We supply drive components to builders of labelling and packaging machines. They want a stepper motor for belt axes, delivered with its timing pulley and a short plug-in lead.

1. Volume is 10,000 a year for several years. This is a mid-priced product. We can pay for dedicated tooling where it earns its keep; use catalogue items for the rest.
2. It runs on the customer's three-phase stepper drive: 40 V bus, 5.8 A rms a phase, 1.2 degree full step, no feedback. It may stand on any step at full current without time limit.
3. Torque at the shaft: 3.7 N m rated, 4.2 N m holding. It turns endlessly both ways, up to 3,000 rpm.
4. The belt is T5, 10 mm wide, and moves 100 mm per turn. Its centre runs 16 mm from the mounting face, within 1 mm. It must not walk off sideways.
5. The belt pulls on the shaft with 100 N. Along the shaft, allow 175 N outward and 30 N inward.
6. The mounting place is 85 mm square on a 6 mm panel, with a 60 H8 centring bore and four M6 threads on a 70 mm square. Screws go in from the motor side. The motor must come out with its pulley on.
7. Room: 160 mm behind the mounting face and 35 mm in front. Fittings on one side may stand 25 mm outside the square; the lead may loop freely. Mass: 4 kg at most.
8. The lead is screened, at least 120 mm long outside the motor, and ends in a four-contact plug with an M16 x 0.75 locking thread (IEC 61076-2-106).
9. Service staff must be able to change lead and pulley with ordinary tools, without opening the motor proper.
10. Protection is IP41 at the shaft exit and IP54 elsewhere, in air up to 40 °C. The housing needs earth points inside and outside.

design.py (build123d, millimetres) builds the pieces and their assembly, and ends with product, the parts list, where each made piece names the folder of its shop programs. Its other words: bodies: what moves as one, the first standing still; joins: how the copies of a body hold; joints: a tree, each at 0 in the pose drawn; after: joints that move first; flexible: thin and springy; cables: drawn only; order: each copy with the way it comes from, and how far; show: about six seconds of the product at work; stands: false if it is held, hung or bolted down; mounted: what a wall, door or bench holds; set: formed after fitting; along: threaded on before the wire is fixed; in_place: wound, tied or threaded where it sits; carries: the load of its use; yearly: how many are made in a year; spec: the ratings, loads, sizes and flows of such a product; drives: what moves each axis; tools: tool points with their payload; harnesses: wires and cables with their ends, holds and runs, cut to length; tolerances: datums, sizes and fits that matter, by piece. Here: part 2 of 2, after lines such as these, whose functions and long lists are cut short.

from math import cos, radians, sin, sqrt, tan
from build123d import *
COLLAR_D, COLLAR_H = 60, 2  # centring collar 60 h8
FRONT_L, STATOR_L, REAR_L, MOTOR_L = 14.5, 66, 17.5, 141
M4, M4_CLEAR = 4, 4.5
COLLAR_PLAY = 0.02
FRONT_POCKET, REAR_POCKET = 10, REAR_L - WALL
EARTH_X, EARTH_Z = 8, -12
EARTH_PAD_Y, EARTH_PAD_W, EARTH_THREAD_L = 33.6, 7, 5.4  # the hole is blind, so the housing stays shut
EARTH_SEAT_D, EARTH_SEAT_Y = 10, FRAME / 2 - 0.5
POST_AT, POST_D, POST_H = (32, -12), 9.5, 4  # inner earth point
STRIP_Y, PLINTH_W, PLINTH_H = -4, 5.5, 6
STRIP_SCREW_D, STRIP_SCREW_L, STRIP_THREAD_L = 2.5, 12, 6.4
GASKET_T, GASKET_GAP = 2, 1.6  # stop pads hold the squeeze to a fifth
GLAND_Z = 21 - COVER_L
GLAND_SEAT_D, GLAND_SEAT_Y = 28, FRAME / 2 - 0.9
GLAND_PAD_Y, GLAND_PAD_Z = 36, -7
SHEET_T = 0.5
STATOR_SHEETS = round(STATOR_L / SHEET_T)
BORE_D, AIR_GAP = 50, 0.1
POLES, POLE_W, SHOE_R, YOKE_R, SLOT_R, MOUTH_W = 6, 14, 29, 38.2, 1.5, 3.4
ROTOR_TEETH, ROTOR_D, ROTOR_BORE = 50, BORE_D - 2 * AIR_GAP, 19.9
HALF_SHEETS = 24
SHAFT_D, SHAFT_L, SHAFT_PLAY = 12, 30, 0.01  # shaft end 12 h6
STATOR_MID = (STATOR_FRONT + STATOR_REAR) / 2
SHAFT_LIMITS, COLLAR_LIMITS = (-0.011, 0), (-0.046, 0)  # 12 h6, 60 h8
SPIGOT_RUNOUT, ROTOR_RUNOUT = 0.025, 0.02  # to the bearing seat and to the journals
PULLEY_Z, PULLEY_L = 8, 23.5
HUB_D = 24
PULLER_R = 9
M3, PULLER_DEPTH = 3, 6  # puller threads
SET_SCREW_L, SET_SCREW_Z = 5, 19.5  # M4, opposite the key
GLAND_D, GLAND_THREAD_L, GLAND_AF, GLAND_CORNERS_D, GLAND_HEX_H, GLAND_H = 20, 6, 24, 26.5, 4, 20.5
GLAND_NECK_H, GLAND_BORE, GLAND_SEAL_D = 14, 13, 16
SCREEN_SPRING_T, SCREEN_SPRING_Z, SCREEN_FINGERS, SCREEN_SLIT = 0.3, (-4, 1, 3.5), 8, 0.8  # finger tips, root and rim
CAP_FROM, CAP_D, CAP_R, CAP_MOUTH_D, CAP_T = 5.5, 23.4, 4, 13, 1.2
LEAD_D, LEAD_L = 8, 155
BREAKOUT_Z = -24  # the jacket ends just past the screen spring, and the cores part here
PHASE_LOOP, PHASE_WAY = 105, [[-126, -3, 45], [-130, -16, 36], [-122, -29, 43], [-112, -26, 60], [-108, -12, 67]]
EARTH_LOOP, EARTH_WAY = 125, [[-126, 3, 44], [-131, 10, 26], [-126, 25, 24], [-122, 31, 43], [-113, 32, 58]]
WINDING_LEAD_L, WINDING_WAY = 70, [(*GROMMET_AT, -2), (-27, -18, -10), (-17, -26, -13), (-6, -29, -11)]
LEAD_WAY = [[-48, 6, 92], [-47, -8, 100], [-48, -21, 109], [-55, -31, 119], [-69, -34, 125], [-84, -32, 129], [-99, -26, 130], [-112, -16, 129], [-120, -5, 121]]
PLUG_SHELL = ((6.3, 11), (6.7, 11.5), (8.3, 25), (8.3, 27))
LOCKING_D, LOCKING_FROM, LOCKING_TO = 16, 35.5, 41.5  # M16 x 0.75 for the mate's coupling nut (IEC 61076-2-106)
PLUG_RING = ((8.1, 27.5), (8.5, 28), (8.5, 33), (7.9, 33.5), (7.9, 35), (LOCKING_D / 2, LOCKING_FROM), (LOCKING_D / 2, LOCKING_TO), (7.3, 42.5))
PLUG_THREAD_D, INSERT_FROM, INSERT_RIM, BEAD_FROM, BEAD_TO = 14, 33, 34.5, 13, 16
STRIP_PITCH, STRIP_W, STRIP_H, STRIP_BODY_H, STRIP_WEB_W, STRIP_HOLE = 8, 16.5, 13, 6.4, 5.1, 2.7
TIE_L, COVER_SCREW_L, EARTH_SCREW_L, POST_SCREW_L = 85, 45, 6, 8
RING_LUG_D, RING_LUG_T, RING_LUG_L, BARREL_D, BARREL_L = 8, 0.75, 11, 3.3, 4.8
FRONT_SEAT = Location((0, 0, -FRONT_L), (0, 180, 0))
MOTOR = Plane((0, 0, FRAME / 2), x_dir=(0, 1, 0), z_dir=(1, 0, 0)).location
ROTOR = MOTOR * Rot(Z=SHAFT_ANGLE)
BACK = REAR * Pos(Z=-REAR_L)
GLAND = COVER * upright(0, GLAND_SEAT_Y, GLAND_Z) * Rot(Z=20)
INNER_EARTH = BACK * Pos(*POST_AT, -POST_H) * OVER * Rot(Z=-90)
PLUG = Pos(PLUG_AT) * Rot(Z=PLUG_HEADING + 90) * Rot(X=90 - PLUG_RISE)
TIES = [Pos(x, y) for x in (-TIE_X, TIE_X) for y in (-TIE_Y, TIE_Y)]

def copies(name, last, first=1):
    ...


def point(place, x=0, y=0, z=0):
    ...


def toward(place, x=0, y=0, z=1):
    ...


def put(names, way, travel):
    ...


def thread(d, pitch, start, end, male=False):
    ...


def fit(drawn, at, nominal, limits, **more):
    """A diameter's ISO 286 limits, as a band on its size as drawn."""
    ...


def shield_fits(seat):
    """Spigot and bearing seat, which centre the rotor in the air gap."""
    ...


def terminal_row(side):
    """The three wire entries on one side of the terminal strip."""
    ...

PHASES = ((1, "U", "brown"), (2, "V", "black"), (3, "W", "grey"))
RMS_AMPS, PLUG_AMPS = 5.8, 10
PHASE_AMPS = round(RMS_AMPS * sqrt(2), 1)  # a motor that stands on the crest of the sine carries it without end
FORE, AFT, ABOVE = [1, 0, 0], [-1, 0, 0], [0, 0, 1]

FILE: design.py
STATOR = copies("Stator sheet", STATOR_SHEETS)
ROTOR_HALVES = [copies("Rotor sheet", HALF_SHEETS * (k + 1), HALF_SHEETS * k + 1) for k in range(4)]
COILS, CLAMPS, CONTACTS = copies("Coil", POLES), copies("Terminal clamp", 3), copies("Plug contact", 4)
GLAND_NAME = "low nickel-plated EMC gland with O-ring and screen contact, M20 x 1.5, for 6 to 10 mm cable, IP68"
STRIP_NAME = "motor screw terminals, 3 ways at 8 mm, 2.5 mm2, 450 V, 24 A, 110 C"
PLUG_NAME = f"circular cable connector M16, screw locking, screened all round, 4 turned solder contacts for 1 mm2, 250 V, {PLUG_AMPS} A"
PLUG_PARTS = ["Plug shell-1", "Plug sleeve-1", "Plug screen ring-1", "Plug distance tube-1", "Plug ring-1", "Plug insert-1", *CONTACTS]

product = {
    "name": "Three-phase hybrid stepper motor with timing pulley",
    "yearly": 10000,
    "pieces": {
        "Front shield": {"folder": "front_shield", "material": "aluminium A380", "finish": "aluminium", "inside": "black paint"},
        # Seats, stop pads, earth points and the faces under screw heads and gland stay bare, and carry the earth on
        "Rear shield": {"folder": "rear_shield", "material": "aluminium A380", "finish": "black paint", "threads": [
            *[thread(M4, 0.7, point(tie), point(tie, z=-REAR_L - GASKET_GAP)) for tie in TIES],
            *[thread(STRIP_SCREW_D, 0.45, [x, STRIP_Y, -REAR_L - PLINTH_H], [x, STRIP_Y, STRIP_THREAD_L - REAR_L - PLINTH_H]) for x in (-STRIP_PITCH / 2, STRIP_PITCH / 2)],
            thread(M4, 0.7, [*POST_AT, -REAR_L - POST_H], [*POST_AT, -REAR_POCKET]),
            thread(M4, 0.7, [EARTH_X, EARTH_SEAT_Y, EARTH_Z], [EARTH_X, EARTH_SEAT_Y - EARTH_THREAD_L, EARTH_Z])]},
        "Terminal cover": {"folder": "terminal_cover", "material": "aluminium A380", "finish": "black paint",
                           "threads": [thread(GLAND_D, 1.5, [0, GLAND_SEAT_Y, GLAND_Z], [0, GLAND_PAD_Y, GLAND_Z])]},
        "Cover gasket": {"folder": "cover_gasket", "material": "rubber NBR", "finish": "black rubber"},
        # Only the outside of the bonded stack is painted. Stator and rotor are stacked to length within half a sheet, so the counts are nominal
        "Stator sheet": {"folder": "stator_sheet", "material": "electrical steel M400-50A", "finish": "#262524 paint"},
        "Rotor sheet": {"folder": "rotor_sheet", "material": "electrical steel M400-50A", "finish": "steel"},
        "Coil former": {"folder": "coil_former", "material": "PA6-GF30 V0", "finish": "white plastic"},
        "Coil": {"folder": "coil", "material": "copper", "finish": "copper"},
        "Junction ring": {"folder": "junction_ring", "material": "FR4", "finish": "green plastic"},
        "Shaft": {"folder": "shaft", "material": "stainless steel 303", "finish": "stainless steel"},
        "Pulley": {"folder": "pulley", "material": "aluminium 6061-T6", "finish": "aluminium", "set": True,
                   "threads": [thread(M4, 0.7, [-HUB_D / 2, 0, SET_SCREW_Z], [-SHAFT_D / 2, 0, SET_SCREW_Z]),
                               *[thread(M3, 0.5, [0, y, PULLEY_L], [0, y, PULLEY_L - PULLER_DEPTH]) for y in (-PULLER_R, PULLER_R)]]},
        "Guide disc": {"folder": "guide_disc", "material": "steel DC01", "finish": "zinc steel"},
        "Magnet": {"bought": "ring magnet 40 x 20 x 5, neodymium N38SH, 150 C, oriented along its axis, delivered unmagnetised", "material": "neodymium magnet", "finish": "nickel", "grams": 35.3},
        # Ordered as 6202-2Z/C3: two shields, 11 to 25 um of radial play, greased for life for -30 to 140 C. The list names the size only
        "Bearing inner ring": {"bought": "BEARING 6202"},
        "Bearing outer ring": {"bought": "BEARING 6202"},
        "Spacer washer": {"bought": "shim ring 15 x 21 x 1, steel, DIN 988", "material": "steel strip, cold rolled", "finish": "steel", "grams": 1.3},
        "Wave spring": {"bought": "wave spring washer for bearing 6201, 31.6 x 26.4 x 0.4, 50 N", "material": "spring steel", "finish": "bright steel", "grams": 0.75, "flexible": True},
        "Shim": {"bought": "bearing shim ring 26 x 34.6 x 0.5, steel", "material": "steel strip, cold rolled", "finish": "steel", "grams": 1.6},
        "Tie screw": {"bought": "long screw M4 x 85, cross-recessed cheese head as ISO 7048", "material": "steel", "finish": "zinc steel", "grams": 8,
                      "threads": [thread(M4, 0.7, [0, 0, 38 - TIE_L], [0, 0, -TIE_L], male=True)]},
        "Cover screw": {"bought": f"ISO7045 M4x{COVER_SCREW_L}"},
        "Outer earth screw": {"bought": f"ISO7045 M4x{EARTH_SCREW_L}"},
        "Inner earth screw": {"bought": f"ISO7045 M4x{POST_SCREW_L}"},
        "Earth lug": {"bought": "uninsulated crimp lug M4, 0.5 to 1.5 mm2", "material": "copper, tinned", "finish": "tin", "grams": 0.56},
        "Earth washer": {"bought": "ISO7089 M4"},
        "Lock washer": {"bought": "spring lock washer M4, DIN 127 B, 4.1 x 7.6 x 0.9", "material": "zinc steel", "finish": "zinc steel", "grams": 0.2},
        "Strip screw": {"bought": f"ISO7045 M2.5x{STRIP_SCREW_L}"},
        "Set screw": {"bought": f"ISO4026 M4x{SET_SCREW_L}"},
        "Warning label": {"bought": "hot-surface warning label, ISO 7010 W017, 30 mm triangle, aluminium, self-adhesive, 120 C", "material": "aluminium", "finish": "#f9a800 paint", "grams": 0.3},
        "Woodruff key": {"bought": "Woodruff key DIN 6888 4 x 6.5", "material": "steel C45", "finish": "steel", "grams": 2.4},
        "Grommet": {"bought": "silicone grommet for a 10 mm hole, 10 x 7, 1.5 mm panel, 180 C", "material": "silicone", "finish": "black rubber", "grams": 0.65, "flexible": True},
        "Terminal strip": {"bought": STRIP_NAME, "material": "PA6", "finish": "white plastic", "grams": 2.6},
        "Terminal clamp": {"bought": STRIP_NAME, "material": "brass", "finish": "brass", "grams": 1.3},
        "Gland body": {"bought": GLAND_NAME, "material": "brass", "finish": "nickel", "grams": 27.6,
                       "threads": [thread(GLAND_D, 1.5, [0, 0, 0], [0, 0, -GLAND_THREAD_L], male=True), thread(GLAND_D, 1.5, [0, 0, GLAND_HEX_H], [0, 0, GLAND_NECK_H], male=True)]},
        "Gland cap nut": {"bought": GLAND_NAME, "material": "brass", "finish": "nickel", "grams": 18,
                          "threads": [thread(GLAND_D, 1.5, [0, 0, CAP_FROM], [0, 0, GLAND_NECK_H + 2])]},
        "Gland seal": {"bought": GLAND_NAME, "material": "rubber NBR", "finish": "grey rubber", "grams": 2.5},
        "Gland screen spring": {"bought": GLAND_NAME, "material": "phosphor bronze", "finish": "tin", "grams": 0.6, "flexible": True},
        "Gland O-ring": {"bought": GLAND_NAME, "material": "rubber NBR", "finish": "black rubber", "grams": 0.1},
        "Plug sleeve": {"bought": PLUG_NAME, "material": "rubber", "finish": "black rubber", "grams": 0.6},
        "Plug shell": {"bought": PLUG_NAME, "material": "zinc", "finish": "nickel", "grams": 10,
                       "threads": [thread(PLUG_THREAD_D, 0.75, [0, 0, PLUG_SHELL[-1][1]], [0, 0, INSERT_FROM], male=True)]},
        "Plug screen ring": {"bought": PLUG_NAME, "material": "brass", "finish": "nickel", "grams": 2.1},
        "Plug distance tube": {"bought": PLUG_NAME, "material": "PBT-GF30", "finish": "black plastic", "grams": 0.6},
        "Plug ring": {"bought": PLUG_NAME, "material": "zinc", "finish": "nickel", "grams": 6,
                      "threads": [thread(PLUG_THREAD_D, 0.75, [0, 0, PLUG_RING[0][1]], [0, 0, INSERT_FROM]),
                                  thread(LOCKING_D, 0.75, [0, 0, LOCKING_FROM], [0, 0, LOCKING_TO], male=True)]},
        "Plug insert": {"bought": PLUG_NAME, "material": "PBT-GF30", "finish": "black plastic", "grams": 2.8},
        "Plug contact": {"bought": PLUG_NAME, "material": "brass", "finish": "silver", "grams": 0.45},
    },
    "bodies": {
        "housing": ["Front shield-1"],
        "rotor": ["Shaft-1", *sum(ROTOR_HALVES, []), *copies("Magnet", 2), *copies("Spacer washer", 2), *copies("Bearing inner ring", 2),
                  "Woodruff key-1", "Pulley-1", *copies("Guide disc", 2), "Set screw-1"],
    },
    # Thread lock on the tie, cover, strip and set screws, and the sealant between stator and shields, are not listed as joins
    "joins": [
        *[[a, b, "glue"] for stack in (STATOR, *ROTOR_HALVES) for a, b in zip(stack, stack[1:])],  # bonding varnish
        *[[sheet, "Shaft-1", "glue"] for half in ROTOR_HALVES for sheet in half],  # heat-cured epoxy, class F; the tabs key the torque
        *[[f"Magnet-{k + 1}", sheet, "glue"] for k in range(2) for sheet in (ROTOR_HALVES[2 * k][-1], ROTOR_HALVES[2 * k + 1][0])],
        *[[name, "Shaft-1", "press"] for name in copies("Bearing inner ring", 2)],
        ["Woodruff key-1", "Shaft-1", "press"],
        *[[name, "Plug insert-1", "press"] for name in CONTACTS],
        ["Coil former-1", STATOR[-1], "glue"], ["Coil former-2", STATOR[0], "glue"], ["Junction ring-1", "Coil former-2", "glue"],  # impregnating varnish
        *[[name, former, "linked"] for name in COILS for former in copies("Coil former", 2)],
        *[[name, "Junction ring-1", "solder"] for name in COILS],
        ["Grommet-1", "Rear shield-1", "snap"],
        ["Warning label-1", "Terminal cover-1", "glue"],
        *[["Pulley-1", name, "stake"] for name in copies("Guide disc", 2)],
    ],
    # The stator's bore is gauged on the bonded stack, and the rotor's teeth on the shaft.
    "tolerances": {
        "Front shield": {"features": [*shield_fits(FRONT_SEAT), fit(COLLAR_D - COLLAR_PLAY, [0, 0, COLLAR_H / 2], COLLAR_D, COLLAR_LIMITS)]},
        "Rear shield": {"features": shield_fits(Pos())},
        "Stator sheet": {"features": [{"at": [0, 0, SHEET_T / 2], "d": BORE_D, "size": "H7"}]},
        "Rotor sheet": {"features": [{"at": [0, 0, SHEET_T / 2], "d": ROTOR_D, "size": "h6", "position": ROTOR_RUNOUT}]},
        "Shaft": {"features": [fit(SHAFT_D - SHAFT_PLAY, [0, 0, PULLEY_Z], SHAFT_D, SHAFT_LIMITS)]},
    },
    "joints": [{"name": "shaft", "type": "hinge", "on": "housing", "moves": "rotor", "at": point(MOTOR, z=STATOR_MID), "axis": FORE}],
    # At 5.8 A rms the iron holds 4.9 N m cold and 4.6 hot.
    # the speed is the mechanical limit of 3000 rpm, where little torque is left
    "drives": [{"joint": "shaft", "by": [STATOR[STATOR_SHEETS // 2], ROTOR_HALVES[2][0]], "rated": 3.7, "peak": 4.2, "speed": 18000, "brake": False}],
    "tools": [{"on": "Pulley-1", "at": point(MOTOR, z=SHAFT_L / 2), "payload_kg": 10.2}],
    "carries": [{"on": ["Pulley-1"], "newtons": 100}],
    # Supply: an outside three-phase drive on a 40 V bus, which limits the current to 5.8 A rms a phase, 8.2 A at the crest; the machine's stop circuit cuts that drive.
    # U, V, W: plug 1, 2, 3 - motor lead - terminal strip - winding leads - junction ring - two coils each - star.
    # Earth: plug 4 - motor lead - ring lug on the rear shield. There is no brake, encoder or sensor.
    # Screen: plug shell - screen ring - braid - screen spring - gland body - cover.
    "harnesses": [
        {"name": "Winding leads", "after": "Junction ring-1",
         "ends": {"ring": {"board": "Junction ring-1", "ref": "J1", "out": AFT}, "terminals": {**terminal_row(-1), "after": "Strip screw-1"}},
         "runs": [["ring", WINDING_LEAD_L, *[point(BACK, *at) for at in WINDING_WAY], "terminals"]],
         "wires": [[net, f"ring.{k}", f"terminals.{k}", f"AWG18 PTFE {colour}", PHASE_AMPS] for k, net, colour in PHASES]},
        {"name": "Motor lead", "after": "Plug shell-1",
         "ends": {"plug": {"on": "Plug shell-1", "drawn": "Plug sleeve-1", "by": "M17 4", "at": point(PLUG), "out": toward(PLUG, z=-1), "amps": PLUG_AMPS},
                  "jacket": {"by": "strip", "at": point(GLAND, z=BREAKOUT_Z), "along": [0, 0, -1]},
                  "terminals": {**terminal_row(1), "after": "Cover gasket-1"},
                  "earth": {"on": "Inner earth screw-1", "drawn": "Earth lug-1", "by": "ring M4", "at": point(INNER_EARTH, RING_LUG_L, 0, BARREL_D / 2), "out": ABOVE, "row": AFT}},
         "holds": {"gland": {"by": "Gland seal-1", "at": point(GLAND, z=GLAND_NECK_H), "along": [0, 0, -1], "after": "Gland cap nut-1"},
                   "screen": {"by": "Gland screen spring-1", "at": point(GLAND, z=SCREEN_SPRING_Z[0]), "along": [0, 0, -1]}},
         "runs": [["plug", LEAD_L, *LEAD_WAY, "gland", GLAND_NECK_H - SCREEN_SPRING_Z[0], "screen", SCREEN_SPRING_Z[0] - BREAKOUT_Z, "jacket"],
                  ["jacket", PHASE_LOOP, *PHASE_WAY, "terminals"], ["jacket", EARTH_LOOP, *EARTH_WAY, "earth"]],
         "cables": [{"kind": "4x1 screened grey cable, heat-resistant to 105 C", "d": LEAD_D, "from": "plug", "to": "jacket",
                     "cores": [*[[net, str(k), str(k), colour, PHASE_AMPS] for k, net, colour in PHASES], ["PE", "4", "4", "green-yellow", 0]]}],
         "wires": [*[[net, f"jacket.{k}", f"terminals.{k}", f"1 mm2 {colour}", PHASE_AMPS] for k, net, colour in PHASES], ["PE", "jacket.4", "earth.1", "1 mm2 green-yellow"]]},
    ],
    "order": [
        {"group": "stator", "steps": [
            {"put": STATOR[:1]}, *[put(sheet, FORE, 5) for sheet in STATOR[1:]],
            put("Coil former-1", FORE, 40), put("Coil former-2", AFT, 40),
            {"put": COILS, "in_place": "wound"},
            put("Junction ring-1", AFT, 10)]},
        *[{"group": f"rotor half {k + 1}", "steps": [{"put": half[:1]}, *[put(sheet, FORE, 5) for sheet in half[1:]]]} for k, half in enumerate(ROTOR_HALVES)],
        {"group": "rotor", "steps": [
            {"put": ["Shaft-1"]},
            *[put(name, AFT, 80) for name in ("@rotor half 4", "Magnet-2", "@rotor half 3", "@rotor half 2", "Magnet-1", "@rotor half 1")],
            # A toothed nest centres the halves and lines up their teeth, and a spring of 200 N holds the pack against the collar while it cures.
            # The bare rotor is ground and washed. Both magnets then take one 3 T pulse together, in two opposed coils of 52 mm bore that lie
            # 34 apart and are wired in series, so that like poles face. A guide mandrel later leads the rotor into the stator.
            put("Spacer washer-1", FORE, 50), put(["Bearing inner ring-1", "Bearing outer ring-1"], FORE, 50),
            put("Spacer washer-2", AFT, 20), put(["Bearing inner ring-2", "Bearing outer ring-2"], AFT, 20)]},
        # The lead comes made up and tested, with its plug. Its ferrules and lug go through the gland from outside, and the gland is tightened on the bench.
        {"group": "cover", "steps": [
            {"put": ["Terminal cover-1"]}, put("Warning label-1", AFT, 10), put(["Gland body-1", "Gland O-ring-1", "Gland screen spring-1", "Gland seal-1"], ABOVE, 15),
            put(PLUG_PARTS, toward(PLUG), 20), put("Gland cap nut-1", ABOVE, 20)]},
        {"group": "pulley", "steps": [{"put": ["Pulley-1"]}, put("Guide disc-1", AFT, 10), put("Guide disc-2", FORE, 15)]},
        {"put": ["Rear shield-1"]},
        put("Grommet-1", AFT, 15), put("Wave spring-1", FORE, 25), put("Shim-1", FORE, 25),
        put("@stator", FORE, 25), put("@rotor", FORE, 100), put("Front shield-1", FORE, 55), put(copies("Tie screw", 4), FORE, 95),
        put(["Terminal strip-1", *CLAMPS], AFT, 20), put(copies("Strip screw", 2), AFT, 25),
        put("Cover gasket-1", AFT, 25),
        put("Earth lug-1", AFT, 15), put("Earth washer-2", AFT, 15), put("Lock washer-2", AFT, 15), put("Inner earth screw-1", AFT, 15),
        put("@cover", AFT, 45), put(copies("Cover screw", 4), AFT, 55),
        put("Earth washer-1", ABOVE, 10), put("Lock washer-1", ABOVE, 10), put("Outer earth screw-1", ABOVE, 15),
        put("Woodruff key-1", toward(ROTOR, 1, 0, 0), 15), put("@pulley", FORE, 30), put("Set screw-1", toward(ROTOR, -1, 0, 0), 15),
    ],
    "show": [
        {"move": {"shaft": 90}, "seconds": 0.7}, {"move": {"shaft": 180}, "seconds": 0.7},
        {"move": {"shaft": 270}, "seconds": 0.7}, {"move": {"shaft": 360}, "seconds": 0.7},
        {"move": {"shaft": -360}, "seconds": 2}, {"move": {"shaft": 0}, "seconds": 1.2},
    ],
    "stands": False,
    "mounted": ["Front shield-1"],
    "spec": {
        "grams": 3500, "volts": 40, "ip": 41,  # at the plain shaft exit
        "mates": [["Front shield-1", "holes 70"], ["Plug ring-1", "M16x0.75"]],
        "loads": [{"joint": "shaft", "newton_metres": 4.2}, {"on": "Pulley-1", "newtons": 175, "way": FORE}, {"on": "Pulley-1", "newtons": 30, "way": AFT}],
    },
}
